Makers of small sealed steel caps still fit and check the rubber discs by hand, and loose discs reach their customers. They need an enclosed automatic workstation that sorts loose caps, photographs each from above, presses a disc into it, measures the result from the side and separates good from bad. A special-machine builder will make it to order, as a middle-priced machine.

A cap is 16 mm across, 8 mm high and at most 20 g. Its open face has a seat 11.9 mm across and 1.6 mm deep, over a blind 8 mm bore. The disc is 12 mm across and 2.2 mm thick, so it must finish about 0.6 mm proud. Caps arrive loose and oily. One operator tends several machines, often on uneven floors, and moves them between work cells.

The builder has general machining, sheet-metal, welding, painting and printing shops, with regular suppliers of castings, mouldings, extrusions, heat treatment, electronics and automation components.

| Need | Target or limit |
|---|---|
| Yearly volume | 40 machines |
| Rate | 30 assemblies a minute |
| Loose caps per filling | 3 kg |
| Refilling | Caps and discs, with all guards shut |
| Pressing force | 400 N |
| Floor space in use | 1450 × 900 mm |
| Height | 2100 mm |
| Moving | Through a 900 mm doorway, in separate units if need be |
| Mass | 350 kg |
| Supplies | 230 V single phase, 650 W; air at 6 bar |
| Guards and stop circuit | ISO 14120, ISO 13849-1, IEC 60204-1 |

---

**Two seconds for each cap**

Thirty a minute leaves 2.0 s for loading, photographing, disc fitting, pressing, measuring and sorting. The layout follows from that time and from the floor space.

| Choice | Taken | Alternative and why it loses |
|---|---|---|
| Path of the caps | Eight-stop dial, 320 mm across | One fixed nest works in series: loading 0.8 s + press 1.0 s + ejection 0.4 s = 2.2 s, before any photograph. A straight pallet line needs a second set of nests on its return run. |
| Cap feeder | Vibrating bowl on its own stand | On the table, its 526 mm track loop and the dial need 846 mm; the posts leave 690. |
| Dial drive | Cam indexer | A servo can stop anywhere, but eight equal steps don't need that, and it adds an encoder; the cam also locks the dial in each dwell. |
| Press | Cylinder under the table | A cylinder above needs a bridge over the dial to carry 400 N; the table is already there. |

The press sets the pace: 50 mm at 100 mm/s, down and up, takes 1.0 s. Indexing adds 0.32 s. That leaves 0.68 s for settling and signals.

**From a heap to a single cap**

Caps climb three flights inside the coated bowl. A scalloped ledge drops those lying mouth down, and a linear track brings the rest through the side window. The track has 5 to 6 mm of room all round there, too little for a finger.

The track swings on four spring leaves, 55 × 1.6 mm with 67 mm free. Their stiffness is 4 × 12EI/L³ = 616 N/mm, which with 1.9 kg gives 91 Hz. At ±0.2 mm they bear 3Etδ/L² = 44 N/mm². The bowl's frequency, estimated at 54 Hz, is still to be tested; the controller covers 40 to 400 Hz.

A sliding gate takes one cap and holds back the queue. A 10 mm suction cup seals on the seat around the bore. At 0.6 bar of vacuum it pulls 0.06 × 64 mm² = 3.8 N, against 0.2 N for the heaviest cap and an estimated 1 N from the magnet that keeps it in the gate.

**Getting a soft disc in flat**

A 1.6 mm blade pushes one disc under a roof 2.7 mm high, so the disc can't ride up. A setter pushes it through an 11.8 mm hole, which grips it until it stands in the cap's mouth. The punch at the next station seats it.

The cylinder pulls both tools down through two 20 mm rods. The punch stands 65 mm from the cylinder's axis: 400 N × 65 mm = 26 N m, or 13 N m a rod and 13 000/785 = 17 N/mm². A fixed anvil under the dial, shimmed to a 0.05 mm gap, takes the force once the dial has bent that far.

**What each axis needs**

| Axis | Needs | Has |
|---|---|---|
| Dial | 0.05 kg m² × 42 rad/s² = 2.1 N m | Motor 4.9 × cam ratio 3.4 × 0.9 = 15 N m; indexer 40 N m |
| Transfer slide | 0.5 kg × 4.8 m/s² = 2.4 N | 75 N, on a ball guide |
| Transfer lift | 0.2 kg × 15 m/s² = 3 N | 42 N, on a ball guide |
| Press | 400 N | 804 mm² × 0.55 = 442 N before friction |
| Gate, disc blade, ejectors | Friction and a small magnet, to be measured | 50 N each |

**Made forty times a year**

Forty sets don't pay for moulds or press tools. Flat and folded pieces are cut by laser, and precise ones are milled.

| Pieces | Material | Process and its demand on the shape |
|---|---|---|
| Cabinet and feeder stand | S235 tube and plate | Sawn, laser cut and welded; closed tubes need vent holes |
| Panels, fascia, drive covers | DC01 sheet | Laser, then folded or rolled; corners stay open |
| Table, 15 mm | S235 | Laser, ground, drilled; dowel holes and slots in one set-up |
| Enclosure frame | 6063 profile | Sawn and tapped; holes in the posts admit a hex key |
| Doors, windows, roof | Amber acrylic | Laser; flat panes only |
| Dial, columns, slides, arms | 6061 | Milled, anodised |
| Nests, gate, track | Stainless 303 | Milled |
| Punch, anvil | C45 | Turned, working face hardened |
| Bowl | Stainless 304 | Laser, rolling and spinning, welded, then polyurethane coated |
| Feeder base | Grey iron | Sand cast, turned; a simple disc needs only a simple pattern |
| Spring leaves | Spring steel | Laser from hard strip, so they stay flat |

Indexer, gear motor, cylinders, guides, cameras, screens and switchgear are bought.

**Refilling without opening it**

The bowl stands outside the guards, so caps are simply poured in. Discs come in a tube filled on the bench and changed whole through a window in the roof. The stack is 733 mm high: 733/2.2 = 333 discs, enough for the 300 caps, at 10 g, in a 3 kg filling.

**Wiring, hoses and guards**

Station leads and hoses drop through grommets in the table or through the indexer's hollow stem, while header leads climb a duct at the right window. Those to moving heads hang in loops. Door, panel and emergency stop contacts run in two channels to a safety relay. It removes the motor's torque, drops the feeder supply and dumps the air; check valves keep the press from falling.

**Building and servicing**

The table is fitted out as a unit, from the indexer to the linear track's drive, then lowered onto six machined pads. Frame, windows, header and doors follow. The feeder comes last: two slotted bars tie its stand to the cabinet's feet and keep the outlet in line.

With its iron base and high bowl the feeder weighs about 58 kg, which isn't safe for one operator to lift, so it rolls on four castors like the cabinet's. Its centre of gravity is estimated at 600 mm up. Castors right under the legs would stand only 99 mm out from it at worst, and the feeder would tip at 9°. Foot plates that reach 105 mm out from the legs make that 158 mm, or about 15°. Screwing the jacks up by 16 mm sets the feeder on its wheels.

Doors front and rear reach the stations, and the cabinet's front and rear panels lift off. The bowl drive's cover comes off in halves, so the magnet gap can be set with the bowl in place.

**Against the brief**

| Target | Verdict |
|---|---|
| 40 a year | Not shown: no mould or press tool is needed, but shop hours and the cost of a middle-priced machine must be worked out |
| 30 a minute | To be tested: press and index take 1.32 of 2.0 s; the bowl's sorted flow is unproven, above all with oily caps |
| 3 kg of caps | Met: they fill about 0.9 litres, and the lowest tier holds about 2.5 |
| Refill with guards shut | Met: the bowl is outside them, and the disc tube's 22 × 34 mm foot passes a slightly larger opening of the same shape in the roof |
| 400 N | To be tested: only 42 N is left for friction and the setter; if the punch gives less than 400 N, the cylinder needs a 40 mm bore |
| 1450 × 900 mm | Met: 1299 × 803 mm, over feet, handles and bowl track |
| 2100 mm high | Met: 1896 mm, with signal tower; lifting the disc tube out takes 1616 + 736 = 2352 mm of headroom, which the buyer has yet to confirm |
| 900 mm doorway | Met: main unit 762 mm over the handles; feeder, detached, about 580 mm with its tie bars |
| 350 kg | To be tested: estimated at 300 kg |
| 230 V, 650 W | Met: 150 W for the 24 V supply with its losses + 200 W inverter + 23 W brake + 140 VA magnets = 513 |
| Air at 6 bar | Met: cylinders are sized at 5.5 bar |
| Safety standards | Open: the stop circuit's performance level, with its single dump valve, and the acrylic's impact strength must be worked out; then to be tested on the first machine |
| Disc 0.6 mm proud, measured and sorted | Drawn so: 2.2 − 1.6 = 0.6 mm, a side camera, and a chute each for good and bad; the camera's error is to be measured |
| Uneven floors | The cabinet's feet have 130 − 100 = 30 mm of stud for levelling; the worst floor is to be asked of the buyer |

**Weak spots still open**

- At full rate 3 kg of caps last 300 × 2 s = 10 minutes, and a tube of discs 11; can one operator keep several machines filled? The buyer must say. A longer disc tube would stand further out of the roof.
- The output bins sit behind the front panel, so emptying them stops the machine. If the buyer can't allow that, the chutes must lead outside the guards.
- The doors stop at 110° and don't fold flat against the sides.
- On its castors the feeder's jacks clear the floor by 9 mm, so a higher ledge needs a ramp.

design.py (build123d, millimetres) builds the pieces and their assembly, and ends with product, the parts list, where each made piece names the folder of its shop programs. Its other words: bodies: what moves as one, the first standing still; joins: how the copies of a body hold; joints: a tree, each at 0 in the pose drawn; stops: copies that meet at the end of a range; couples: gears, screws, belts and cables; springs: their two ends; cables: drawn only; order: each copy with the way it comes from, and how far; show: about six seconds of the product at work; yearly: how many are made in a year; spec: the ratings, loads, sizes and flows of such a product; drives: what moves each axis; tools: tool points with their payload; unit: two parts of one bought reducer or screw. Part 1 of 6:

FILE: design.py
"""Bowl-fed assembly and camera inspection machine.

A vibrating bowl and a linear track bring steel caps to an escapement. A transfer head sets each cap in a nest of an
eight-stop cam dial, where it is inspected from above, gets a sealing disc, is pressed, is gauged from the side and is sorted.
"""
import math
from functools import cache

from build123d import *


# ---------------------------------------------------------------- standard sizes
PITCH = {3: 0.5, 4: 0.7, 5: 0.8, 6: 1, 8: 1.25, 10: 1.5, 12: 1.75, 16: 2}  # ISO 261
CLEAR = {3: 3.4, 4: 4.5, 5: 5.5, 6: 6.6, 8: 9, 10: 11, 12: 13}  # ISO 273
SINK = {3: 6.5, 4: 8, 5: 9.5, 6: 11, 8: 14}  # counterbores for ISO 4762
CAP_HEAD = {3: 5.5, 4: 7, 5: 8.5, 6: 10, 8: 13, 10: 16, 12: 18}
BUTTON_HEAD = {3: 5.7, 4: 7.6, 5: 9.5, 6: 10.5}
HEX_KEY = {3: 2.5, 4: 3, 5: 4, 6: 5, 8: 6, 10: 8, 12: 10}
NUTS = {"ISO4032": {4: (7, 3.2), 5: (8, 4.7), 16: (24, 14.8)}, "ISO4035": {8: (13, 4)}}  # across flats, height
FINE = {8: 1}  # proximity switches and shock absorbers are M8 x 1
ROOF_WASHER, TOOL_WASHER, SHIM = (6.4, 18, 1.6), (3.2, 9, 0.8), (20, 28, 0.5)  # bore, outside, thickness
LOCK_WASHER, BOWL_WASHER = (8.7, 13.5, 2.5), (10.7, 16.6, 2.5)
DOWEL_D, DOWEL_IN = 6, 8  # station dowels, and how far they stand in each piece
DOWEL_FLOAT = 0.5  # the second dowel of a station or a nest has this much room each way along its slot
LEAD_IN = 0.5
EDGE_BREAK, SHEET_BREAK = 0.5, 0.3  # open edges: machined, or brushed by hand on cut pieces too large for the tumbler
FIT, POST_FIT = 0.03, 0.05  # a spigot, and a post on which a clamp slides, are this much under their bores
SHEET = 1.5

# ---------------------------------------------------------------- cabinet
WIDTH, DEPTH = 750, 700
TABLE_TOP, TABLE_T, TABLE_PLATE = 800, 15, 16  # ground flat from plate
TABLE_LOW = TABLE_TOP - TABLE_T
PAD_L, PAD_W, PAD_T, PAD_PLATE = 90, 50, 15, 16  # faced and tapped on the welded frame
LEG, TUBE, TUBE_WALL, TUBE_R, VENT_D = 50, 40, 2, 4, 4
FRAME_LOW, FRAME_TOP = 100, TABLE_LOW - PAD_T
LEG_X, LEG_Y = (WIDTH - LEG) / 2, (DEPTH - LEG) / 2
BAY_LOW, BAY_TOP = FRAME_LOW + TUBE, FRAME_TOP - TUBE
BAY_W, BAY_D, BAY_H, BAY_Z = WIDTH - 2 * LEG, DEPTH - 2 * LEG, BAY_TOP - BAY_LOW, (BAY_LOW + BAY_TOP) / 2
FOOT_L, FOOT_T, CASTOR_IN = 150, 12, 95  # feet and castors
FLANGE, PANEL_GAP = 20, 2
PANEL_W, PANEL_H = BAY_W - 2 * PANEL_GAP, BAY_H - PANEL_GAP
PANEL_Z = BAY_LOW + PANEL_H / 2
LATCH_X, LATCH_Z, LATCH_FACE = 177, 690, (30, 44)
PULL_Z, PULL_FACE, BEZEL_LAP = 618, (92, 34), 3
LOCK_Z, LOCK_D, TONGUE_T = 685, 19, 2
PIN_X, PIN_IN, PIN_D = 250, 12.5, 6  # the panel stands on two pins
STRIP_H, STRIP_T, LATCH_PLAY, SKIN_PLAY = 12, 3, 0.7, 1
LATCH_DEEP = FLANGE + STRIP_T + LATCH_PLAY
PANEL_SWITCH, PANEL_SWITCH_X, PANEL_SWITCH_Z = (50, 16, 13), 85, 706  # a safety switch behind each panel
PANEL_SWITCH_PITCH, PANEL_SWITCH_SEAT, ACTUATOR_T, STRIP_TAB = 34, 9, 5.3, (60, 34)
FLOOR_T, FLOOR_LAP = 2, 19
SHELF_X, SHELF_Y, SHELF_L, SHELF_W, SHELF_T, SHELF_TOP = -80, -215, 350, 200, 2.5, 430  # shelf and bins
BIN, BIN_X = (140, 180, 200), (-152, -8)
FAN, FAN_T, FAN_PITCH, FAN_Y, FAN_Z = 92, 25, 82.5, 245, 620  # fan and vents
INLET_Y, INLET_Z = 100, 230
SIDE_UNITS = {"isolator": (-235, 650), "feeder": (-160, 632), "air": (-50, 470)}  # y and z on the right skin
SIDE_SCREW_PITCH = 50
SIDE_PORT, SIDE_PORT_D, SIDE_LANE_R, GLAND_HOLE = (-160, 440), 40, 11, 20

# ---------------------------------------------------------------- switchgear
UPRIGHT_W, UPRIGHT_T, UPRIGHT_X, UPRIGHT_Y = 60, 6, 325, 190
PLATE_W, PLATE_H, PLATE_T, PLATE_Z = 640, 520, 4, 420
PLATE_BOLTS = (620, 480)
DIN_L, DIN_W, DIN_H, DIN_ROWS, DIN_SCREW_X = 540, 35, 7.5, (590, 400), 262  # EN 60715 top-hat rail 35 x 7.5
DEVICES = {  # x, row, width, height, depth, terminals a side
    "Breaker": (230, 0, 36, 85, 70, 2), "Contactor": (170, 0, 45, 78, 85, 4), "Inverter": (30, 0, 72, 142, 122, 6),
    "Power supply": (-60, 0, 40, 125, 113, 4), "Safety relay": (-130, 0, 45, 99, 114, 6), "PLC": (120, 1, 220, 90, 86, 28),
    "Fibre amplifier": (-30, 1, 40, 70, 42, 4), "Terminal row": (-155, 1, 186, 56, 47, 30)}
CONTACTOR_PITCH, EARTH_X, EARTH_Z, TABLE_EARTH, LUG_SHEET = 50, -270, 250, (-230, 240), 1
EARTH_HOLE, EARTH_STUD, BASE_EARTH, TRACK_EARTH = 8, 8, (75, 250), (-5, -15)
BOARD_L, BOARD_W, BOARD_T, BOARD_HOLES, BOARD_X, BOARD_Z, BOARD_LIFT = 90, 56, 1.6, (80, 46), -150, 250, 10
BOARD_TERMINALS = [(x, y) for x in (-38, 38) for y in (10, -10)]  # supply, trigger and the two lights
VALVES, VALVE_PITCH, VALVE_X, VALVE_Z, VALVE_BOLTS, VALVE_PORT = 10, 19, 100, 500, (212, 44), (8, 62)
COMPUTER, COMPUTER_X, COMPUTER_Z, COMPUTER_BOLTS = (220, 150, 60), 120, 270, (240, 110)

# ---------------------------------------------------------------- enclosure
BAR, SLOT_W, LIP, SLOT_DEEP, CORE_D = 30, 6.2, 3, 9.5, 5  # 30 x 30 profile, slot 6
POST_H, HEADER_Z = 810, 1235
ROOF_Z = TABLE_TOP + POST_H
SILL_Z, CROWN_Z = TABLE_TOP + BAR / 2, ROOF_Z - BAR / 2
POST_X, POST_Y = (WIDTH - BAR) / 2, (DEPTH - BAR) / 2
OPEN_W, OPEN_D = WIDTH - 2 * BAR, DEPTH - 2 * BAR
SILL_SCREW_X, SILL_SINK = 220, 10
ROOF_T, WINDOW_T, WINDOW_LAP, WINDOW_PORT, GASKET_T = 6, 5, 9, (44, 30), 1.5
WINDOW_X = POST_X + SLOT_W / 2 - WINDOW_T  # inner face; gaskets wedge it against the slot's outer lip
WINDOW_W, WINDOW_H, WINDOW_Z = OPEN_D + 2 * WINDOW_LAP, POST_H - 2 * BAR + 2 * WINDOW_LAP, TABLE_TOP + POST_H / 2
FASCIA_H, FASCIA_Z = CROWN_Z - HEADER_Z - BAR, (CROWN_Z + HEADER_Z) / 2
FASCIA_SET, FASCIA_FLANGE, FASCIA_SCREW_X = 3, 25, 200
SCREENS = {  # x, z, bezel, cut-out, glass, glass off centre, proud, deep, clamps from the middle
    "Monitor": (-146, 1426, (384, 250), (372, 238), (350, 208), 8, 10, 40, 70),
    "Touch panel": (202, 1432, (271, 213), (260, 202), (224, 132), 2, 6, 32, 45)}
PILOTS = {"Monitor": ((172, -118), (14, 7)), "Touch panel": ((-104, 85), (7, 6))}  # the lit key or lamp in each bezel: place and size
PILOT_DEEP = 2
BUTTON_Z, BUTTON_HOLE = 1284, 22.3  # IEC 60947-5-1, 22 mm
GREEN_X, STOP_X, RUN_X, RED_X = (-303, -250), 108, 202, 296
DOOR_T, DOOR_GAP = 5, 2
HINGE_X, HINGE_W, HINGE_H, HINGE_T, HINGE_KNUCKLE, DOOR_SWING = 344, 27, 45, 6, 11, 110
HINGE_HOLE, NUT_PITCH = POST_X - HINGE_X, 25
DOORS = {  # the way it faces, top of the opening, hinge heights, handle height
    "Front": (-1, HEADER_Z - BAR / 2, (886, 1164), 1025), "Rear": (1, CROWN_Z - BAR / 2, (1070, 1290), 1190)}
DOOR_LOW = TABLE_TOP + BAR
HANDLE_X, HANDLE_PITCH, CATCH_X, SWITCH_X = 16, 86, 25, 76
LAMP_L, LAMP_SCREW_X = 520, 270
TOWER_X, TOWER_Y, TOWER_POLE, TOWER_BASE, TOWER_TIER = -298, -290, 110, 50, 40
DUCT_Y, DUCT_Z, DUCT = 250, 880, (36, 60, 620)
DUCT_X = WINDOW_X - DUCT[0] / 2

# ---------------------------------------------------------------- dial and its drive
DIAL_X, DIAL_Y, DIAL_D, DIAL_T, DIAL_LOW = -15, -70, 320, 12, 932
DIAL_TOP = DIAL_LOW + DIAL_T
STOPS, NEST_R = 8, 135  # number of nests
CAP_D, CAP_H, DISC_D, DISC_T = 16, 8, 12, 2.2  # the work pieces: a steel cap and its rubber disc
RECESS_D, RECESS_H, RECESS_MOUTH, RECESS_LEAD = 11.9, 1.6, 13.2, 0.8
CAP_BORE = (8, 5.5)  # across and deep; the disc covers it
DISC_PROUD = DISC_T - RECESS_H  # the side camera finds the pressed disc, and measures it, by this much over the rim
NEST_IN, NEST_OUT, NEST_W, NEST_H, NEST_FLOOR, MAGNET_SEAT = 13, 21, 44, 10, 4, 2.1
NEST_SCREWS, NEST_DOWELS = ((12, 15.5), (-5, -15.5)), ((-5, 15.5), (12, -15.5))
FEED_Z = DIAL_TOP + NEST_FLOOR  # the caps travel at this height from bowl to chute
SPIGOT_D, HUB_D, HUB_BOLT_R, DIAL_WINDOW_D, DIAL_WINDOW_R = 56, 100, 39, 40, 84
INDEXER = (-60, 60, -55, 100, 0, 116)
INDEXER_BOLTS, INDEXER_DOWELS = [(x, y) for x in (-48, 48) for y in (-43, 88)], ((-48, 20), (48, 20))
CAM_OFFSET, CAM_Z, SHAFT_D, KEY_W, KEY_L = 60, 860, 15, 5, 20  # DIN 6885 key
CAM_Y = DIAL_Y + CAM_OFFSET
STEM_D, STEM_BORE, STEM_TOP, STEM_BOLT_R, STEM_DOWEL_IN = 40, 18, 952, 15, 6
PULLEY_X, PULLEY_TEETH, BELT_PITCH, PULLEY_L, PULLEY_HUB, BELT_W, BELT_CENTRES = 55, 40, 5, 28, 8, 15, 175
PULLEY_R, PULLEY_FLANGE_D, PULLEY_HUB_D = PULLEY_TEETH * BELT_PITCH / math.pi / 2 - 0.57, 70, 40  # HTD 5M
KEY_SEAT = SHAFT_D / 2 - 3
MOTOR_Z = CAM_Z - BELT_CENTRES
MOTOR_FACE, MOTOR_FRAME, MOTOR_DROP, MOTOR_BOLTS = PULLEY_X + 42, 90, 18, 73.5  # 90 frame, holes on a 104 circle
MOTOR_PLATE_W, MOTOR_PLATE_T, MOTOR_PLATE_LOW, MOTOR_PLATE_BOLT = 110, 12, 615, 40
BELT_SLACK, BELT_TAKE_UP = 20, 3  # the motor slides up to let the belt over the flanges, and down to tension it
GUARD_X, GUARD_LOW, GUARD_TOP, GUARD_Z, GUARD_SCREW_Z = PULLEY_X - 7, MOTOR_PLATE_LOW - 2, TABLE_LOW - 5, 707, 45
FLAG_X, FLAG_D, FLAG_T, FLAG_HUB_D, FLAG_L = -81, 50, 3, 30, 11
PROX_X, PROX_OFF, PROX_GAP, PROX_POST = -110, 13, 1, (12, 26, 86)
CENTRE_D, CENTRE_T, CENTRE_LOW = 200, 8, 950
CENTRE_TOP = CENTRE_LOW + CENTRE_T

# ---------------------------------------------------------------- stations
TWIN_W, TWIN_T, TWIN_BASE, TWIN_RODS, TWIN_HOLE_IN = 42, 15, 41, 10, 10  # twin-rod cylinder, 10 bore
TWIN_PLATE, TWIN_FRONT_HOLE, TWIN_TOP_HOLE, TWIN_PORT = (1, 11), 15, 8, 30
TWIN_TOOL_X, TWIN_TOOL_Z = sum(TWIN_PLATE) / 2, TWIN_T - 1
ESCAPE_STROKE, PUSH_STROKE, SLIDE_STROKE, LIFT_STROKE, PRESS_STROKE = 20, 40, 75, 30, 50
SLIDE_SPARE, PRESS_SPARE, CUP_SQUEEZE = 2.5, 0.5, 0.8  # stroke left over, so that absorbers, disc and cap end the moves
TOOL_HOLE = 5.5  # gate and shuttle can be set 1.2 each way on their M3 screws
COMPACT = {  # bore, stroke, side, length, rod, rod thread, cross screw, the way that its hoses leave
    "Lift": (12, LIFT_STROKE, 25, 58, 6, 3, 3, (1, 0, 0)), "Slide": (16, SLIDE_STROKE + round(2 * SLIDE_SPARE), 30, 108, 8, 4, 4, (0, -1, 0)),
    "Press": (32, PRESS_STROKE, 47, 94, 12, 8, 0, (0, 1, 0))}
ROD_OUT, PORT_IN, PRESS_BOLTS, ROD_THREADS = 7, 8, 32.5, {3: 8, 4: 10, 8: 14}  # ISO 21287, 32 bore
COLUMN_L, COLUMN_W, COLUMN_H, COLUMN_BOLT, COLUMN_DOWELS = 60, 30, 127, 20, ((7, 8), (-7, -8))
COLUMN_TOP, COLUMN_SCREW = TABLE_TOP + COLUMN_H, (TWIN_BASE + ESCAPE_STROKE) / 2 - TWIN_HOLE_IN
PICK_X, TRACK_Y = DIAL_X + NEST_R + SLIDE_STROKE, DIAL_Y - ESCAPE_STROKE
GATE_L, GATE_W, GATE_T, GATE_NOTCH, GATE_DROP = 54, 42, 15, 41, 0.3  # a cap steps down from the track into the gate
NOTCH_W = CAP_D + 0.4
GATE_MAGNET_BORE, GATE_MAGNET_SEAT = 3.1, 1.1  # a small magnet, so that the cup can lift the cap off it
EJECTOR_R, FINGER_T, FINGER_W, FINGER_TONGUE = 101, 6, 14, 6
SENSOR_ARM_W, SENSOR_ARM_T, SENSOR_ARM_SCREWS = 14, 6, (78, 92)
MAGAZINE_R, SHUTTLE_R, SHUTTLE_COLUMN_R = 169, 250, 252
BED_W, BED_LIP, BED_TOP, BED_NOSE, BED_RISER = 44, 958, 965, NEST_R - 12, (163, 196)
SHUTTLE_W, SHUTTLE_TAIL, SHUTTLE_T, SHUTTLE_CLEAR = 10, 28, 1.6, 0.3  # the blade is thinner than a disc, and runs clear over the bed
BED_SEAT = BED_TOP + SHUTTLE_CLEAR - TWIN_TOOL_Z
CHANNEL_W, CHANNEL_H, GATE_H = DISC_D + 1.4, DISC_T + 0.5, DISC_T + 0.3  # a disc slides under a roof all the way
GRIP_HOLE, SETTER_D, SETTER_HOLE, SETTER_SHORT = DISC_D - 0.2, 9, 10.5, 0.2  # the bed's lip grips the disc until it stands in the cap's mouth
MAGAZINE_H, MAGAZINE_SCREWS, MAGAZINE_PLAY, MAGAZINE_LEAD = 13, ((150, 188), 15), 0.2, 3
MAGAZINE_FOOT, MAGAZINE_CORNER, MAGAZINE_SOCKET, MAGAZINE_FLOOR_T, MAGAZINE_STEP, FLOOR_SCREW = (22, 34, 20), 6.5, 12, 3, 0.1, 11.5
MAGAZINE_TUBE = (16, 1.5, 725)  # 333 discs, a bowl's load
LEVEL_Z = 995  # a fibre head here calls for the next magazine
RAIL_W, RAIL_H, RAIL_PITCH, CARRIAGE, CARRIAGE_HOLES = 9, 6.5, 20, (40, 20, 10), (16, 15)  # miniature guide, size 9 long
SLIDE_RAIL, LIFT_RAIL = (135, 2 * RAIL_PITCH), (75, RAIL_PITCH)  # length, screws apart
LIFT_X = PICK_X + 50
STAND_X, STAND_Y, STAND_L, STAND_T, STAND_H, STAND_BOLTS, STAND_DOWELS = 105, -10, 220, 16, 115, (25, 195), (55, 165)
SLIDE_Z, SLIDE_CARRIAGE_X, SLIDE_CYLINDER_Z = 895, 20, 850
SLIDE_T, SLIDE_LEFT, SLIDE_LEG, SLIDE_LOW, SLIDE_TOP = 10, -12, (45, 55), 875, 968
SLIDE_Y = STAND_Y - CARRIAGE[2] - SLIDE_T  # front face of the slide plate
LIFT_Z, LIFT_CYLINDER_X, LIFT_PLATE_W, LIFT_PLATE_T, LIFT_PLATE_LOW, LIFT_ARM_T, LIFT_ARM_SCREW, CUP_H = 945, 28, 26, 8, 930, 8, 6, 19
LIFT_ARM_Z = round(FEED_Z + CAP_H - RECESS_H - CUP_SQUEEZE + LIFT_STROKE + CUP_H, 1)
STOP_BLOCK, STOP_GAP, STOP_SCREW = (12, 26, 24), 6, 7.5
PRESS_R, GUIDE_D, GUIDE_V, GUIDE_SEAT, BUSH_BOLTS = 200, 20, 45, 4, 30.4
YOKE_T, YOKE_W, PUNCH_L, PUNCH_SPIGOT = 20, 30, 24, (10, 6)
YOKE_TOP = TABLE_LOW - COMPACT["Press"][3] - ROD_OUT
CROSSHEAD_Z = round(FEED_Z + CAP_H + DISC_PROUD - PRESS_SPARE + PRESS_STROKE + PUNCH_L, 1)
SETTER_L = PUNCH_L - PRESS_SPARE - SETTER_SHORT
ANVIL_D, ANVIL_GAP = 30, 0.05  # shimmed to this gap at the dial's lowest point; 400 N would bend the dial by 0.12
ANVIL_H = DIAL_LOW - TABLE_TOP - SHIM[2] - ANVIL_GAP
POST_D, TALL_POST, SHORT_POST, GAUGE_SKEW = 20, 450, 290, 25
ARM_REACH, ARM_W, ARM_T, ARM_LUG, SLIT, LENS_D = 105, 36, 16, 16, 2, 30
LIGHT_Z, CAMERA_ARM_Z, CAMERA_RANGE, COLLAR_H, LENS_GRIP = 984, 1186, (-80, 20), 14, 30
HOLDER_L, HOLDER_H = 30, 38
HOLDER_REACH = ARM_REACH * math.sin(math.radians(GAUGE_SKEW))
CHUTE, CHUTE_R, CHUTE_LOW, CHUTE_TOP, CHUTE_MITRE = (50, 100, 1.5, 3), 181, 650, 942, 30
TAB_L, TAB_T, TAB_SCREW = 24, 3, 35
TABLE_PORTS = {"rear": (250, 70, 44), "front": (140, -160, 44), "track": (260, -190, 30), "left": (-290, 50, 30), "shuttle": (55, 150, 30), "header": (312, 250, 56)}

# ---------------------------------------------------------------- feeders
LEAF_L, LEAF_W, LEAF_T, LEAF_HOLES, LEAF_SLANT = 105, 55, 1.6, (86, 30), 15  # the track's leaves
CLAMP_L, CLAMP_T, SPACER_T = LEAF_L - LEAF_HOLES[0], 5, 1
BOWL_LEAF_L, BOWL_LEAF_W, BOWL_LEAF_T, BOWL_SLANT = 148, 22, 3, 25  # long and narrow, as the twist bends them edgewise too
BOWL_CLAMP_L, BOWL_CLAMP_T = 24, 6
PACK, BOWL_PACK = 2 * LEAF_T + SPACER_T, 2 * BOWL_LEAF_T + SPACER_T  # two leaves to a bank
MAGNET_GAP = 0.6
(SLANT_SIN, SLANT_COS, SLANT_TAN), (BOWL_SIN, BOWL_COS, BOWL_TAN) = ([f(math.radians(a)) for f in (math.sin, math.cos, math.tan)] for a in (LEAF_SLANT, BOWL_SLANT))
VIBRATOR_X, VIBRATOR_Z, VIBRATOR_HALF = 262, 843, 35  # middle of the lower leaf screws, and half their spacing
VIBRATOR_LEVELS, VIBRATOR_KNEE = (TABLE_TOP - VIBRATOR_Z, 9, 33, 73, 97), -20  # base underside, shoulder, magnet seat, bar underside, bar top
VIBRATOR_MAGNET_X, VIBRATOR_SCREW, VIBRATOR_SCREW_GRIP, VIBRATOR_FEET, TRIM_AT, TRIM_D, TRIM_T = 12, 10, 32, (-8, 28, 18), (4, 21), 56, 12
TRACK_START, TRACK_L, TRACK_W, TRACK_H, GROOVE_W = PICK_X + CAP_D / 2 + 1, 236, 32, 16.5, CAP_D + 1
TRACK_Z = VIBRATOR_Z + VIBRATOR_LEVELS[4]
TRACK_SCREWS, TRACK_COVER_W, TRACK_COVER_PITCH, TRACK_FIBRE = (274, 308), 15, 100, (125, 12)
TRACK_FLARE = (10, 2)  # length and depth of the lead-in at each side of the inlet
BOWL_X, BOWL_Y = 615, 190
FEEDER_STAND, FEEDER_STAND_SHIFT, FEEDER_STAND_TURN = 300, -25, 20
FEEDER_STAND_LOW, FEEDER_STAND_TIE, FEEDER_STAND_TOP, FEEDER_STAND_T = FRAME_LOW, 240, 585, 10
FEEDER_FOOT_L, FEEDER_FOOT_W, FEEDER_FOOT_TURNS = 105, 56, (180, 70, -90, 0)  # foot plates reach out to the castors; the second keeps clear of the cabinet's foot
TIE_W, TIE_T, TIE_SLOT, TIE_SET = 40, 8, 17.5, 4  # two bars keep the outlet in line with the track, and the stand from tipping
TIE_TOP = FRAME_LOW - FOOT_T - NUTS["ISO4032"][16][1]
BUFFER_R, BUFFER_H, BUFFER_ANGLE, BUFFER_STUD = 95, 30, -15, 23
BASE_D, BASE_H, BASE_STEP, BASE_LOW = 250, 45, 12, FEEDER_STAND_TOP + BUFFER_H
BASE_TOP = BASE_LOW + BASE_H
BANK_R, BANK_ANGLE, SPRING_POST_W, SPRING_POST_H, SPRING_POST_BACK, SPRING_POST_BOLT = 88, 75, 48, 28, 8, (15, -5)
DISC_LOW, TOP_DISC_D, TOP_DISC_T = 810, 238, 14
MAGNET_BOLTS, ARMATURE, CENTRE_BOSS, BOSS_SCREW = (72, 52), (56, 36, 20), (70, 36, 36), 20
MAGNET_JACKS, MAGNET_LIFT, MAGNET_FOOT = (48, 52), 3, 8  # four jack screws set the gap on a feeler gauge, and four screws lock it
MAGNET_LOW = BASE_TOP + MAGNET_LIFT
MAGNET_H = DISC_LOW - MAGNET_LOW - CENTRE_BOSS[2] - ARMATURE[2] - MAGNET_GAP
COVER_T, COVER_TOP, COVER_SEAM, COVER_PORT, COVER_SCREWS = 1.2, DISC_LOW - 2, 244, (19, 718, 12.2), (10, 90, 170)  # two halves
COVER_R, COVER_LOW = BASE_D / 2 - 1.5, BASE_TOP - BASE_STEP
BOWL_LOW, BOWL_FLOOR_T, BOWL_WALL = DISC_LOW + TOP_DISC_T, 4, 2
TIER_R, TIER_Z = (141, 179, 213), (BOWL_LOW, 876, 925, 1005)  # inside radii, and the heights between the tiers
CONE_R, CONE_H, BOWL_BOSS_D = 120, 18.5, 40
FLIGHT_W, FLIGHT_T, FLIGHT_TURNS = 16, 2, (690, 690, 230)  # the flights climb at 1.8, 1.4 and 1.5 degrees
NOTCH_TURN, LANDING_TURN, LEDGE_TURN, WIPER_TURN, WELD_GAP = 30, 45, 24, 14, 0.1  # degrees
DEFLECTOR_L, LEDGE_W, SCALLOPS, SCALLOP_D, SCALLOP_PITCH, SCALLOP_LAND, WIPER_W, WIPER_CLEAR = 102, 9.5, 5, 8.5, 10, 2, 18, 1.5
OUTLET_OFF, OUTLET_W, OUTLET_T, OUTLET_START, FENCE, OUTLET_GAP = 31, 28, 3, 135, 4, 2.5  # the two ends swing by 0.8 together, or 2 if the base is held
OUTLET_R, OUTLET_LOW = BOWL_Y - TRACK_Y - OUTLET_OFF, FEED_Z - OUTLET_T
OUTLET_STRAIGHT = BOWL_X + OUTLET_OFF - (TRACK_START + TRACK_L + OUTLET_GAP)
FENCE_R = [OUTLET_R + i * (GROOVE_W + FENCE) / 2 for i in (-1, 1)]
BOWL_GATE, BOWL_GATE_H = (62, OUTLET_START + WELD_GAP), 18  # the opening in the top wall, in degrees
STRUT_L, LONG_STRUT_L, STRUT_T, STRUT_HEEL, STRUT_TIP, STRUT_ANGLES = 74, 108, 4, 12, 6, (0, -90, -117)
SELECTOR_L, SELECTOR_H, SELECTOR_REACH, SELECTOR_X, SELECTOR_ANGLES, JET_X = 26, 14, 18, (458, 520), (-78, -52), 630
LUG_W, LUG_T, LUG_H, LUGS, LUG_ANGLE = 14, 4, 14, 6, 43

# ---------------------------------------------------------------- ways, frames and features
UP, DOWN, LEFT, RIGHT, FRONT, REAR = (0, 0, 1), (0, 0, -1), (-1, 0, 0), (1, 0, 0), (0, -1, 0), (0, 1, 0)
BOTH = (-1, 1)
LOW, HIGH = (Align.CENTER, Align.CENTER, Align.MIN), (Align.CENTER, Align.CENTER, Align.MAX)
CUT = Mode.SUBTRACT
FLIP = Rot(180, 0, 0)


def facing(point, way=UP):
    return Location(Plane(origin=point, z_dir=way))


def wall(point, outward):
    """A frame on an upright face: x to the right, y up and z out of the face."""
    return Location(Plane(origin=point, x_dir=Vector(UP).cross(Vector(outward)), z_dir=outward))


def spots(points, z=0, way=UP):
    return [facing((x, y, z), way) for x, y in points]


def corners(dx, dy):
    return [(i * dx / 2, j * dy / 2) for i in BOTH for j in BOTH]


def ring(r, count, start=0):
    return [(r * math.cos(a), r * math.sin(a)) for a in (math.radians(start + 360 * k / count) for k in range(count))]


def within(frames, places):
    return [frame * place for frame in frames for place in places]


def point(frame, x=0, y=0, z=0):
    return tuple(round(v, 4) for v in (frame * Pos(x, y, z)).position)


def heading(frame, way=UP):
    return tuple(round(v, 6) for v in (frame * Pos(*way)).position - frame.position)


def block(x0, x1, y0, y1, z0, z1, mode=Mode.ADD):
    with Locations(((x0 + x1) / 2, (y0 + y1) / 2, (z0 + z1) / 2)):
        Box(abs(x1 - x0), abs(y1 - y0), abs(z1 - z0), mode=mode)


def boss(d, height, places=(Location(),), mode=Mode.ADD):
    with Locations(*places):
        Cylinder(d / 2, height, align=LOW, mode=mode)


def drill(d, depth, places):
    """Holes that go into the work from each place."""
    with Locations(*places):
        Cylinder(d / 2, depth, align=HIGH, mode=CUT)


def counterbore(size, depth, sunk, places):
    drill(CLEAR[size], depth, places)
    drill(SINK[size], sunk, places)


def countersink(size, depth, places):
    """For ISO 10642 heads, 2.24 d across."""
    drill(CLEAR[size], depth, places)
    with Locations(*places):
        Cone(CLEAR[size] / 2, 1.12 * size, 1.12 * size - CLEAR[size] / 2, align=HIGH, mode=CUT)


def outline(points, radius=0, plane=Plane.XY):
    with BuildSketch(plane) as sketch:
        with BuildLine():
            FilletPolyline(*points, radius=radius, close=True) if radius else Polyline(*points, close=True)
        make_face()
    return sketch.sketch


def strip_section(points, t, plane):
    """Sheet of thickness t along a middle line, bent at an inside radius of t."""
    with BuildSketch(plane) as sketch:
        with BuildLine():
            FilletPolyline(*points, radius=1.5 * t)
        trace(line_width=t)
    return sketch.sketch


def turned(points):
    """Revolves a half section (r, z) about z."""
    revolve(outline(points, plane=Plane.XZ), Axis.Z)


def tray(width, height, deep):
    """A panel with its face on z = 0 and four flanges folded back."""
    t, flat_w, flat_h = SHEET, width - 4 * SHEET, height - 4 * SHEET
    for plane, across, along in ((Plane.XZ, width, flat_h), (Plane.YZ, height, flat_w)):
        edge = (across - t) / 2
        extrude(strip_section([(-edge, -deep), (-edge, -t / 2), (edge, -t / 2), (edge, -deep)], t, plane), amount=along / 2, both=True)


def rims(plate):
    """The outlines of a plate's two faces."""
    faces = plate.faces().sort_by(Axis.Z)
    return faces[0].outer_wire().edges() + faces[-1].outer_wire().edges()


def dowel_slots(d, depth, holes, places):
    """Of two dowels, a reamed hole places the first, and a slot that points at that hole keeps the second from swinging."""
    with BuildSketch() as slots:
        for hole, at in zip(holes, places):
            way = at.position - hole.position
            with Locations((at.position.X, at.position.Y)):
                SlotCenterToCenter(2 * DOWEL_FLOAT, d + FIT, rotation=math.degrees(math.atan2(way.Y, way.X)))
    extrude(slots.sketch, amount=depth, mode=CUT)


def tapped(d, depth, places, pitch=None, male=False):
    return [{"male": male, "d": d, "pitch": pitch or PITCH[d], "from": point(at), "to": point(at, z=-depth)} for at in places]


# ---------------------------------------------------------------- where the units stand
DIAL = Pos(DIAL_X, DIAL_Y, 0)
STATIONS = [DIAL * Rot(0, 0, 360 * k / STOPS) for k in range(STOPS)]
LOAD, LOOK, INSERT, PRESS, GAUGE, REJECT, UNLOAD, EMPTY = STATIONS
ON_TABLE, UNDER_TABLE = Pos(0, 0, TABLE_TOP), Pos(0, 0, TABLE_LOW)
FACES = {side: wall((0, way * DEPTH / 2, 0), (0, way, 0)) for side, (way, *_) in DOORS.items()}
RIGHT_SIDE, LEFT_SIDE = wall((WIDTH / 2, 0, 0), RIGHT), wall((-WIDTH / 2, 0, 0), LEFT)
FASCIA = FACES["Front"] * Pos(0, 0, -FASCIA_SET)
PLATE_BACK, PLATE_FRONT = wall((0, UPRIGHT_Y + PLATE_T, 0), REAR), wall((0, UPRIGHT_Y, 0), FRONT)
BOARD = PLATE_BACK * Pos(-BOARD_X, BOARD_Z, BOARD_LIFT)
VALVE_BANK, VISION = PLATE_FRONT * Pos(VALVE_X, VALVE_Z), PLATE_FRONT * Pos(COMPUTER_X, COMPUTER_Z)
SIDE = {name: RIGHT_SIDE * Pos(*at) for name, at in SIDE_UNITS.items()}
FEET = [Pos(i * LEG_X, j * LEG_Y, FRAME_LOW - FOOT_T) * Rot(0, 0, 90 + 90 * i) for i in BOTH for j in BOTH]
PADS = [Pos(i * (WIDTH - PAD_L) / 2, j * (DEPTH - PAD_W) / 2, FRAME_TOP) for i in (-1, 0, 1) for j in BOTH]
LATCHES = within(FACES.values(), [Pos(i * LATCH_X, LATCH_Z) for i in BOTH])
LOCKS = within(FACES.values(), [Pos(0, LOCK_Z)])
PANEL_SWITCHES = within(FACES.values(), [Pos(PANEL_SWITCH_X, PANEL_SWITCH_Z, -FLANGE)])
PANEL_EARTHS = [wall((EARTH_X, j * (DEPTH / 2 - SHEET), EARTH_Z), (0, -j, 0)) * Rot(0, 0, 180) for j in BOTH]
CROSS_RAILS = [wall((0, way * POST_Y, z), RIGHT) for way, z in ((-1, HEADER_Z), (-1, CROWN_Z), (1, CROWN_Z))]
SILL_RAILS = [wall((0, j * POST_Y, SILL_Z), RIGHT) for j in BOTH]
SIDE_RAILS = [wall((i * POST_X, 0, z), REAR) for z in (SILL_Z, CROWN_Z) for i in BOTH]
LEAVES_OF_DOORS = [(side, hand) for side in DOORS for hand in BOTH]
HINGES = [FACES[side] * Pos(hand * HINGE_X, z) * Rot(0, 0, 90 - 90 * hand) for side, hand in LEAVES_OF_DOORS for z in DOORS[side][2]]
HANDLES = [FACES[side] * Pos(hand * HANDLE_X, DOORS[side][3]) for side, hand in LEAVES_OF_DOORS]
CATCHES = [FACES[side] * Pos(hand * CATCH_X, DOORS[side][1]) for side, hand in LEAVES_OF_DOORS] + [FACES[side] * Pos(hand * CATCH_X, DOOR_LOW) * Rot(0, 0, 180) for side, hand in LEAVES_OF_DOORS]
DOOR_SWITCHES = [FACES[side] * Pos(hand * SWITCH_X, DOORS[side][1]) for side, hand in LEAVES_OF_DOORS]
DOOR_SWITCHES += [FACES["Rear"] * Pos(hand * SWITCH_X, DOOR_LOW) * Rot(0, 0, 180) for hand in BOTH]  # the tall rear doors are watched at the foot too
LAMP = wall((0, BAR - DEPTH / 2, HEADER_Z), REAR)
GASKETS = [wall((i * POST_X, 0, WINDOW_Z), (0, i, 0)) * Rot(turn, 0, 0) * Pos(0, BAR - POST_H / 2, 0) for turn in (0, 180) for i in BOTH]
TOWER = Pos(TOWER_X, TOWER_Y, ROOF_Z + ROOF_T)
BUTTONS = [FASCIA * Pos(x, BUTTON_Z) for x in (*GREEN_X, RUN_X, RED_X)]
STOP_BUTTON = FASCIA * Pos(STOP_X, BUTTON_Z)

NESTS = [at * Pos(NEST_R, 0, DIAL_TOP) for at in STATIONS]
CAM_AXIS = wall((DIAL_X, CAM_Y, CAM_Z), RIGHT)
MOTOR = wall((MOTOR_FACE, CAM_Y, MOTOR_Z), LEFT)
PULLEYS = [wall((PULLEY_X, CAM_Y, z), RIGHT) for z in (CAM_Z, MOTOR_Z)]
FLAG = wall((FLAG_X, CAM_Y, CAM_Z), LEFT) * Rot(0, 0, -45)
PROX = Pos(PROX_X, CAM_Y - PROX_OFF, TABLE_TOP)
PROXES = [PROX * facing((-PROX_POST[0] / 2, 0, CAM_Z - TABLE_TOP + i * PROX_OFF), LEFT) for i in BOTH]
EJECTORS = [at * Pos(EJECTOR_R, TWIN_T / 2, CENTRE_TOP + TWIN_W / 2) * Rot(90, 0, 0) for at in (REJECT, UNLOAD)]
CHUTES = [at * Pos(CHUTE_R, 0, TABLE_TOP) for at in (REJECT, UNLOAD)]
ESCAPEMENT = Pos(PICK_X + (CAP_D - GATE_W) / 2, TRACK_Y - GATE_NOTCH, COLUMN_TOP) * Rot(0, 0, 90)
SHUTTLE = INSERT * Pos(SHUTTLE_R, 0, BED_SEAT) * Rot(0, 0, 180)
MAGAZINE = INSERT * Pos(MAGAZINE_R, 0, BED_TOP)
MAGAZINE_FLOOR = MAGAZINE * Pos(0, 0, MAGAZINE_STEP)  # a disc steps down from it onto the bed
LEVEL_ARM = INSERT * wall((MAGAZINE_R, -BED_W / 2, LEVEL_Z), FRONT) * Rot(0, 0, 90)
SENSOR_ARMS = [EMPTY * Pos(NEST_R, 0, CENTRE_TOP), LEVEL_ARM]
COLUMNS = [ESCAPEMENT * Pos(-(TWIN_BASE + ESCAPE_STROKE) / 2, 0, -COLUMN_H), INSERT * Pos(SHUTTLE_COLUMN_R, 0, TABLE_TOP)]
STAND = wall((0, STAND_Y, 0), FRONT)
SLIDE = wall((LIFT_X, SLIDE_Y, 0), FRONT)
LIFT = SLIDE * Pos(0, 0, CARRIAGE[2])
SLIDE_RAIL_AT = STAND * Pos(LIFT_X + SLIDE_CARRIAGE_X - SLIDE_STROKE / 2, SLIDE_Z)
LIFT_RAIL_AT = SLIDE * Pos(0, LIFT_Z - LIFT_STROKE / 2) * Rot(0, 0, 90)
CARRIAGES = [STAND * Pos(LIFT_X + SLIDE_CARRIAGE_X, SLIDE_Z), SLIDE * Pos(0, LIFT_Z) * Rot(0, 0, 90)]
STOP_BLOCKS = [STAND * Pos(x, SLIDE_Z) * Rot(0, 0, turn) for x, turn in ((LIFT_X + SLIDE_LEG[1] + STOP_GAP, 0), (LIFT_X + SLIDE_LEFT - SLIDE_STROKE - STOP_GAP, 180))]
STOP_AXIS = CARRIAGE[2] + SLIDE_T / 2
ABSORBERS = within(STOP_BLOCKS, [facing((STOP_BLOCK[0], 0, STOP_AXIS), RIGHT)])
RAM = PRESS * Pos(PRESS_R, 0, 0)
SLIDE_CYLINDER_X = LIFT_X + SLIDE_LEG[0] - SLIDE_STROKE - SLIDE_SPARE - ROD_OUT - COMPACT["Slide"][3]
CYLINDERS = {"Slide": Pos(SLIDE_CYLINDER_X, STAND_Y - COMPACT["Slide"][2] / 2, SLIDE_CYLINDER_Z) * Rot(0, 90, 0),
             "Lift": Pos(LIFT_X + LIFT_CYLINDER_X, SLIDE_Y - COMPACT["Lift"][2] / 2, LIFT_ARM_Z - LIFT_STROKE - ROD_OUT - COMPACT["Lift"][3]),
             "Press": RAM * UNDER_TABLE * FLIP}
GUIDES = [RAM * Pos(0, i * GUIDE_V, 0) for i in BOTH]
TALL = LOOK * Pos(NEST_R + ARM_REACH, 0, 0) * Rot(0, 0, 180)
SHORT = GAUGE * Pos(NEST_R, 0, 0) * Rot(0, 0, -GAUGE_SKEW) * Pos(ARM_REACH, 0, 0) * Rot(0, 0, 180)
ARMS = [TALL * Pos(0, 0, LIGHT_Z), SHORT * Pos(0, 0, LIGHT_Z), TALL * Pos(0, 0, CAMERA_ARM_Z)]
HOLDER = SHORT * Rot(0, 0, GAUGE_SKEW - 90) * Pos(0, 0, FEED_Z + CAP_H)
CAMERAS = [ARMS[2] * Pos(ARM_REACH, 0, ARM_T + LENS_GRIP), HOLDER * wall((HOLDER_REACH, -HOLDER_L / 2 - LENS_GRIP, 0), FRONT)]
COLLARS = [TALL * Pos(0, 0, z) for z in (CAMERA_ARM_Z + CAMERA_RANGE[0] - COLLAR_H, CAMERA_ARM_Z + CAMERA_RANGE[1] + ARM_T)]

VIBRATOR = Pos(VIBRATOR_X, TRACK_Y, VIBRATOR_Z)
TRACK = Pos(TRACK_START, TRACK_Y, TRACK_Z)
TRIM = VIBRATOR * facing((TRIM_AT[0], -LEAF_W / 2, TRIM_AT[1]), FRONT)
BOWL = Pos(BOWL_X, BOWL_Y, 0)
FEEDER_FRAME = BOWL * Pos(FEEDER_STAND_SHIFT, 0, 0) * Rot(0, 0, FEEDER_STAND_TURN)
FEEDER_LEGS = [FEEDER_FRAME * Pos(x, y, FEEDER_STAND_LOW) for x, y in corners(FEEDER_STAND - TUBE, FEEDER_STAND - TUBE)]
FEEDER_FEET = [leg * Pos(0, 0, -FOOT_T) * Rot(0, 0, turn) for leg, turn in zip(FEEDER_LEGS, FEEDER_FOOT_TURNS)]
CASTORS = within(FEET, [Pos(CASTOR_IN, 0, 0)]) + within(FEEDER_FEET, [Pos(FEEDER_FOOT_L, 0, 0)])
TIES = list(zip(FEEDER_LEGS[:2], FEET[2:]))
EARTHS = [PLATE_BACK * Pos(-EARTH_X, EARTH_Z), wall((-UPRIGHT_X - 12, UPRIGHT_Y, EARTH_Z), REAR), Pos(*TABLE_EARTH, TABLE_LOW) * FLIP,
          VIBRATOR * wall((TRACK_EARTH[0], -LEAF_W / 2, TRACK_EARTH[1]), FRONT) * Rot(0, 0, 90), BOWL * Rot(0, 0, BASE_EARTH[1]) * Pos(BASE_EARTH[0], 0, BASE_TOP)]
COVERS = [BOWL * Pos(0, 0, COVER_LOW) * Rot(0, 0, COVER_SEAM + turn) for turn in (0, 180)]
BANK_TURNS = [Rot(0, 0, BANK_ANGLE + 120 * k) * Pos(BANK_R, 0, 0) for k in range(3)]
SPRING_POSTS = within([BOWL], within(BANK_TURNS, [Pos(0, 0, BASE_TOP)]) + within(BANK_TURNS, [Pos(0, 0, DISC_LOW) * FLIP]))
# A bank's frame lies under its first leaf: x runs up the leaves, z through the pack.
BOWL_SEAT = Location(Plane((0, 0, (DISC_LOW - BASE_TOP) / 2), (0, BOWL_SIN, BOWL_COS), (0, -BOWL_COS, BOWL_SIN))) * Pos(0, 0, -BOWL_PACK / 2)
TRACK_SEATS = [Location(Plane((i * VIBRATOR_HALF, 0, 0), (SLANT_SIN, 0, SLANT_COS), (i * SLANT_COS, 0, -i * SLANT_SIN))) * Pos(LEAF_HOLES[0] / 2, 0, 0) for i in BOTH]
TRACK_BANKS, BOWL_BANKS = within([VIBRATOR], TRACK_SEATS), within(SPRING_POSTS[:3], [BOWL_SEAT])
LEAF_ENDS, BOWL_LEAF_ENDS = ([Pos(i * apart / 2, 0, 0) for i in BOTH] for apart in (LEAF_HOLES[0], BOWL_LEAF_L - BOWL_CLAMP_L))
LEAF_SCREWS = spots([(0, i * LEAF_HOLES[1] / 2) for i in BOTH])
LEAVES, BOWL_LEAVES = (within(banks, [Pos(0, 0, z) for z in (0, t + SPACER_T)]) for banks, t in ((TRACK_BANKS, LEAF_T), (BOWL_BANKS, BOWL_LEAF_T)))
SPACERS = [at * end * Pos(0, 0, LEAF_T) for end in LEAF_ENDS for at in TRACK_BANKS]
CLAMPS = [at * end * Pos(0, 0, PACK) for end in LEAF_ENDS for at in TRACK_BANKS]
BOWL_SPACERS = [at * end * Pos(0, 0, BOWL_LEAF_T) for end in BOWL_LEAF_ENDS for at in BOWL_BANKS]
BOWL_CLAMPS = [at * end * side for end, side in zip(BOWL_LEAF_ENDS, (Pos(0, 0, BOWL_PACK), FLIP)) for at in BOWL_BANKS]
OUTLET_CENTRE = BOWL * Pos(OUTLET_OFF, -OUTLET_OFF, OUTLET_LOW)
SELECTORS = [Pos(x, TRACK_Y - OUTLET_W / 2, OUTLET_LOW) * Rot(0, 0, -90) for x in SELECTOR_X] + [OUTLET_CENTRE * Rot(0, 0, a) * Pos(OUTLET_R + OUTLET_W / 2, 0, 0) for a in SELECTOR_ANGLES]
LUG_PLACES = [Rot(0, 0, LUG_ANGLE + 360 * k / LUGS) * wall((TOP_DISC_D / 2, 0, TOP_DISC_T / 2), RIGHT) for k in range(LUGS)]
FLIGHT_LEVELS = (BOWL_LOW + BOWL_FLOOR_T, TIER_Z[1] + BOWL_WALL, TIER_Z[2] + BOWL_WALL, FEED_Z)
FLIGHT_ENDS = [OUTLET_START + LEDGE_TURN + sum(FLIGHT_TURNS[k + 1:]) + LANDING_TURN * (2 - k) for k in range(3)]  # the caps climb clockwise
FLIGHT_STARTS = [end + turn for end, turn in zip(FLIGHT_ENDS, FLIGHT_TURNS)]
FLIGHTS = [BOWL * Rot(0, 0, start + WELD_GAP) * Pos(0, 0, z - FLIGHT_T / 2) for start, z in zip(FLIGHT_STARTS, FLIGHT_LEVELS)]
DEFLECTORS = [BOWL * Rot(0, 0, FLIGHT_ENDS[k]) * Pos(TIER_R[k] - FLIGHT_W - FENCE / 2, 0, FLIGHT_LEVELS[k + 1] + FENCE / 2) * Rot(90, 0, 0) for k in range(2)]

# ---------------------------------------------------------------- hole patterns that two pieces share
HINGE_HOLES = [(HINGE_HOLE, i * NUT_PITCH / 2) for i in BOTH]
HANDLE_HOLES = [(0, i * HANDLE_PITCH / 2) for i in BOTH]
SIDE_HOLES = [(0, i * SIDE_SCREW_PITCH / 2) for i in BOTH]
PANEL_SWITCH_HOLES = [(i * PANEL_SWITCH_PITCH / 2, 0) for i in BOTH]
FASCIA_HOLES = [facing((i * FASCIA_SCREW_X, j * (FASCIA_H / 2 - SHEET), FASCIA_SET - BAR / 2), (0, -j, 0)) for j in BOTH for i in BOTH]
HUB_BOLTS, HUB_DOWEL = ring(HUB_BOLT_R, 4, 45), [(HUB_BOLT_R, 0)]
STEM_BOLTS, STEM_DOWEL = ring(STEM_BOLT_R, 3, 67.5), ring(STEM_BOLT_R, 1, 7.5)
MOTOR_HOLES = [(x, y - MOTOR_DROP) for x, y in corners(MOTOR_BOLTS, MOTOR_BOLTS)]
GUARD_HOLES = [facing((i * MOTOR_PLATE_W / 2, GUARD_Z - MOTOR_Z + j * GUARD_SCREW_Z, MOTOR_PLATE_T / 2), (i, 0, 0)) for i in BOTH for j in BOTH]
MOTOR_PLATE_HOLES = [facing((i * MOTOR_PLATE_BOLT, TABLE_LOW - MOTOR_Z, MOTOR_PLATE_T / 2), REAR) for i in BOTH]
PULLEY_HOLES = [Rot(0, 0, turn) * facing((PULLEY_HUB_D / 2, 0, PULLEY_L - PULLEY_HUB / 2), RIGHT) for turn in (0, 90)]
PULLEY_HOLE_L = (PULLEY_HUB_D / 2 - KEY_SEAT - KEY_W, (PULLEY_HUB_D - SHAFT_D) / 2)  # down to the key, and to the shaft
PROX_HOLES = [(0, i * 6.5) for i in BOTH]
COLUMN_HOLES, COLUMN_TOP_HOLES = [(i * COLUMN_BOLT, 0) for i in BOTH], [(i * COLUMN_SCREW, 0) for i in BOTH]
TOOL_HOLES = [(TWIN_TOOL_X, i * TWIN_TOP_HOLE) for i in BOTH]
NOTCH, NOTCH_FLOOR = (GATE_NOTCH, (CAP_D - GATE_W) / 2), FEED_Z - GATE_DROP - COLUMN_TOP - TWIN_TOOL_Z
NOTCH_BACK = facing((NOTCH[0], NOTCH[1] + CAP_D / 2, NOTCH_FLOOR + CAP_H / 2), FRONT)
FINGER_HOLES = [facing((TWIN_PLATE[1], i * TWIN_FRONT_HOLE, TWIN_T / 2), RIGHT) for i in BOTH]
MAGAZINE_HOLES = [(u - MAGAZINE_R, i * MAGAZINE_SCREWS[1]) for u in MAGAZINE_SCREWS[0] for i in BOTH]
FLOOR_HOLES = [(0, i * FLOOR_SCREW) for i in BOTH]
SENSOR_ARM_HOLES = [(u - NEST_R, 0) for u in SENSOR_ARM_SCREWS]
STOP_HOLES = [(STOP_BLOCK[0] / 2, i * STOP_SCREW) for i in BOTH]
LIFT_ARM_HOLES = [facing((i * LIFT_ARM_SCREW, LIFT_ARM_Z, LIFT_PLATE_T / 2), REAR) for i in BOTH]
STAND_HOLES, STAND_PINS = ([facing((STAND_X + x, TABLE_TOP, -STAND_T / 2), FRONT) for x in xs] for xs in (STAND_BOLTS, STAND_DOWELS))
TAB_HOLES = [(CHUTE[0] / 2 + TAB_L * 0.6, i * TAB_SCREW) for i in BOTH]
ARM_SCREWS = [facing((x, ARM_W / 2, ARM_T / 2), REAR) for x in (-(POST_D + ARM_LUG) / 2, ARM_REACH + (LENS_D + ARM_LUG) / 2)]
HOLDER_SCREWS = [facing((-(POST_D + ARM_LUG) / 2, HOLDER_L / 2, 0), REAR), facing((HOLDER_REACH + (LENS_D + ARM_LUG) / 2, 0, HOLDER_H / 2))]
PINCH_SEAT = 9  # a pinch screw's head bears this far from the middle of the slit
VIBRATOR_FOOT_HOLES = [(VIBRATOR_FEET[0] + x, y) for x, y in corners(2 * VIBRATOR_FEET[1], 2 * VIBRATOR_FEET[2])]
VIBRATOR_HOLES = [(VIBRATOR_MAGNET_X + i * VIBRATOR_SCREW, 0) for i in BOTH]
TRACK_HOLES = [(x - TRACK_START, 0) for x in TRACK_SCREWS]
TRACK_COVER_HOLES = [(TRACK_L / 2 + k * TRACK_COVER_PITCH, (TRACK_W + GROOVE_W) / 4) for k in (-1, 0, 1)]
TRACK_FIBRE_AT = facing((TRACK_FIBRE[0], -TRACK_W / 2, TRACK_FIBRE[1]), FRONT)
SPRING_POST_HOLES = [(i * SPRING_POST_BOLT[0], SPRING_POST_BOLT[1]) for i in BOTH]
BUFFER_HOLES = ring(BUFFER_R, 3, BUFFER_ANGLE)
BOSS_HOLES = [(i * BOSS_SCREW, 0) for i in BOTH]
COVER_HOLES = [Rot(0, 0, a) * facing((COVER_R, 0, BASE_STEP / 2), RIGHT) for a in COVER_SCREWS]
COVER_PORT_AT = Rot(0, 0, COVER_PORT[0]) * wall((COVER_R + COVER_T, 0, COVER_PORT[1] - COVER_LOW), RIGHT)


def twin_holes(stroke):
    return [(-TWIN_HOLE_IN, 0), (TWIN_HOLE_IN - TWIN_BASE - stroke, 0)]


def twin_edge_holes(stroke):
    return [facing((x, -TWIN_W / 2, TWIN_T / 2), FRONT) for x, _ in twin_holes(stroke)]

def cross_holes(name):
    """The two screws that pass across a compact cylinder, beside its bore."""
    bore, _, side, length, *_ = COMPACT[name]
    return [facing((i * (bore + side) / 4, -side / 2, length / 2 + i * (length / 2 - 18)), FRONT) for i in BOTH]


def rail_holes(rail):
    return [((k - 1.5) * rail[1], 0) for k in range(4)]


def raised(places, by):
    return [at * Pos(0, 0, by) for at in places]


def seen_from(frame, places):
    return within([frame.inverse()], places)


def level(places, z, way=UP):
    return spots([point(at)[:2] for at in places], z, way)


def rail_faces(length):
    return [facing((0, 0, i * length / 2), (0, 0, i)) for i in BOTH]


def rail_ends(rails, length):
    return within(rails, raised(rail_faces(length), LIP))


def under_rail(x, y):
    """A screw that goes up into the slot of the rail over a door."""
    return facing((x, y, -BAR / 2), FRONT)


# ---------------------------------------------------------------- screws, nuts and pins: standard, and where each sits
# Leaf screws and the bowl's buffer screws have wedge-lock washers; all other screws on the feeders and on moving parts are set in medium thread locker.
HARDWARE = {
    "Foot nut": ("ISO4032 M16", within(FEET, [FLIP]) + within(FEEDER_LEGS, [Pos(0, 0, -FOOT_T) * FLIP])),
    "Tie nut": ("ISO4032 M16", level([foot for _, foot in TIES] + [leg for leg, _ in TIES], TIE_TOP - TIE_T, DOWN)),  # each clamps its bar against a foot nut
    "Plate screw": ("ISO7380 M6x10", within([PLATE_BACK * Pos(0, PLATE_Z)], spots(corners(*PLATE_BOLTS)))),
    "DIN rail screw": ("ISO7380 M4x6", within([PLATE_BACK], spots([(i * DIN_SCREW_X, z) for z in DIN_ROWS for i in BOTH], 1))),
    "Earth screw": ("ISO7380 M4x6", raised(EARTHS, LUG_SHEET)),
    "Earth nut": ("ISO4032 M4", raised(PANEL_EARTHS, 2 * LUG_SHEET)),
    "Tongue screw": ("ISO7380 M4x8", within(LOCKS, spots([(0, 0)], -LATCH_DEEP - TONGUE_T, DOWN))),
    "Panel switch screw": ("ISO4762 M4x12", within(PANEL_SWITCHES, spots(PANEL_SWITCH_HOLES, PANEL_SWITCH_SEAT))),
    "Board screw": ("ISO7380 M3x6", within([BOARD], spots(corners(*BOARD_HOLES), BOARD_T))),
    "Valve screw": ("ISO4762 M4x30", within([VALVE_BANK], spots(corners(*VALVE_BOLTS), 25))),
    "Computer screw": ("ISO7380 M4x6", within([VISION], spots(corners(*COMPUTER_BOLTS), 2))),
    "Fan screw": ("ISO7380 M4x10", within([LEFT_SIDE * Pos(-FAN_Y, FAN_Z)], spots(corners(FAN_PITCH, FAN_PITCH)))),
    "Side unit screw": ("ISO7380 M4x10", within(SIDE.values(), spots(SIDE_HOLES, -SHEET, DOWN))),
    "Table screw": ("ISO10642 M8x25", level(PADS, TABLE_TOP)),
    "Sill screw": ("ISO4762 M6x30", spots(corners(2 * SILL_SCREW_X, 2 * POST_Y), TABLE_TOP + BAR - SILL_SINK)),
    "Rail end screw": ("ISO7380 M6x16", rail_ends(SILL_RAILS + CROSS_RAILS, OPEN_W) + rail_ends(SIDE_RAILS, OPEN_D)),
    "Roof screw": ("ISO7380 M6x16", spots(corners(2 * POST_X, 2 * POST_Y), ROOF_Z + ROOF_T + ROOF_WASHER[2])),
    "Fascia screw": ("ISO7380 M5x10", within([FASCIA * Pos(0, FASCIA_Z)], FASCIA_HOLES)),
    "Lamp screw": ("ISO7380 M5x10", within([LAMP], spots([(i * LAMP_SCREW_X, 0) for i in BOTH], 2))),
    "Post hinge screw": ("ISO10642 M5x14", within(HINGES, spots(HINGE_HOLES, HINGE_T))),
    "Door hinge screw": ("ISO10642 M5x16", within(HINGES, spots([(-x, y) for x, y in HINGE_HOLES], HINGE_T))),
    "Handle screw": ("ISO4762 M5x16", within(HANDLES, spots(HANDLE_HOLES, 6))),
    "Handle nut": ("ISO4032 M5", within(HANDLES, spots(HANDLE_HOLES, -DOOR_T, DOWN))),
    "Catch screw": ("ISO4762 M5x20", within(CATCHES, [under_rail(0, -12)])),
    "Door switch screw": ("ISO7380 M5x20", within(DOOR_SWITCHES, [under_rail(i * NUT_PITCH / 2, -12) for i in BOTH])),
    "Station dowel": ("ISO2338 6x16", level(within([DIAL], spots(INDEXER_DOWELS)) + within(COLUMNS, spots(COLUMN_DOWELS)) + within([STAND], STAND_PINS), TABLE_TOP - DOWEL_IN)),
    "Indexer screw": ("ISO4762 M8x30", within([DIAL], spots(INDEXER_BOLTS, TABLE_LOW, DOWN))),
    "Post screw": ("ISO4762 M8x30", level([TALL, SHORT, NESTS[3]], TABLE_LOW, DOWN)),
    "Column screw": ("ISO4762 M6x30", level(within(COLUMNS, spots(COLUMN_HOLES)) + within([STAND], STAND_HOLES), TABLE_LOW, DOWN)),
    "Switch post screw": ("ISO4762 M5x25", level(within([PROX], spots(PROX_HOLES)), TABLE_LOW, DOWN)),
    "Proximity nut": ("ISO4035 M8x1", PROXES),
    "Motor plate screw": ("ISO4762 M6x30", level(within([MOTOR], MOTOR_PLATE_HOLES), TABLE_TOP)),
    "Motor screw": ("ISO4762 M8x25", within([MOTOR], spots(MOTOR_HOLES, MOTOR_PLATE_T))),
    "Guard screw": ("ISO7380 M4x10", raised(within([MOTOR], GUARD_HOLES), SHEET)),
    "Pulley set screw": ("ISO4026 M5x10", within(PULLEYS, [at * Pos(0, 0, 10 - deep) for at, deep in zip(PULLEY_HOLES, PULLEY_HOLE_L)])),
    "Flag set screw": ("ISO4026 M4x6", [FLAG * facing((-SHAFT_D / 2 - 6, 0, (FLAG_L - FLAG_T) / 2), LEFT)]),
    "Dial screw": ("ISO4762 M6x16", within([DIAL], spots(HUB_BOLTS, DIAL_TOP - 6.5))),
    "Dial dowel": ("ISO2338 6x16", within([DIAL], spots(HUB_DOWEL, DIAL_LOW - DOWEL_IN))),
    "Nest screw": ("ISO4762 M5x14", within(NESTS, spots(NEST_SCREWS, NEST_H - 5.5))),
    "Nest dowel": ("ISO2338 4x12", within(NESTS, spots(NEST_DOWELS, -6))),
    "Nest magnet": ("MAGNET 6x2", raised(NESTS, NEST_FLOOR - MAGNET_SEAT)),
    "Centre screw": ("ISO4762 M4x14", within([DIAL], spots(STEM_BOLTS, CENTRE_TOP))),
    "Centre dowel": ("ISO2338 4x12", within([DIAL], spots(STEM_DOWEL, STEM_TOP - STEM_DOWEL_IN))),
    "Ejector screw": ("ISO10642 M4x12", raised(within(EJECTORS, twin_edge_holes(PUSH_STROKE)), CENTRE_T)),
    "Finger screw": ("ISO4762 M4x14", raised(within(EJECTORS, FINGER_HOLES), FINGER_T)),
    "Sensor arm screw": ("ISO4762 M4x12", within(SENSOR_ARMS, spots(SENSOR_ARM_HOLES, SENSOR_ARM_T))),
    "Twin cylinder screw": ("ISO4762 M4x20", within([ESCAPEMENT], spots(twin_holes(ESCAPE_STROKE), 10.5)) + within([SHUTTLE], spots(twin_holes(PUSH_STROKE), 10.5))),
    "Gate screw": ("ISO4762 M3x20", within([ESCAPEMENT], spots(TOOL_HOLES, TWIN_TOOL_Z + GATE_T + TOOL_WASHER[2]))),
    "Gate magnet": ("MAGNET 3x1", [ESCAPEMENT * Pos(0, 0, TWIN_TOOL_Z) * NOTCH_BACK * Pos(0, 0, -GATE_MAGNET_SEAT)]),
    "Bed screw": ("ISO4762 M4x20", within(COLUMNS[1:], spots(COLUMN_TOP_HOLES, COLUMN_H + 10.5))),
    "Shuttle screw": ("ISO7380 M3x8", within([SHUTTLE], spots(TOOL_HOLES, TWIN_TOOL_Z + SHUTTLE_T + TOOL_WASHER[2]))),
    "Magazine screw": ("ISO10642 M4x20", within([MAGAZINE], spots(MAGAZINE_HOLES, MAGAZINE_H))),
    "Magazine floor screw": ("ISO10642 M3x8", within([MAGAZINE_FLOOR], spots(FLOOR_HOLES, -MAGAZINE_FLOOR_T, DOWN))),
    "Guide rail screw": ("ISO4762 M3x8", within([SLIDE_RAIL_AT], spots(rail_holes(SLIDE_RAIL), 3)) + within([LIFT_RAIL_AT], spots(rail_holes(LIFT_RAIL), 3))),
    "Carriage screw": ("ISO4762 M3x8", within(CARRIAGES, spots(corners(*CARRIAGE_HOLES), CARRIAGE[2] + 5))),
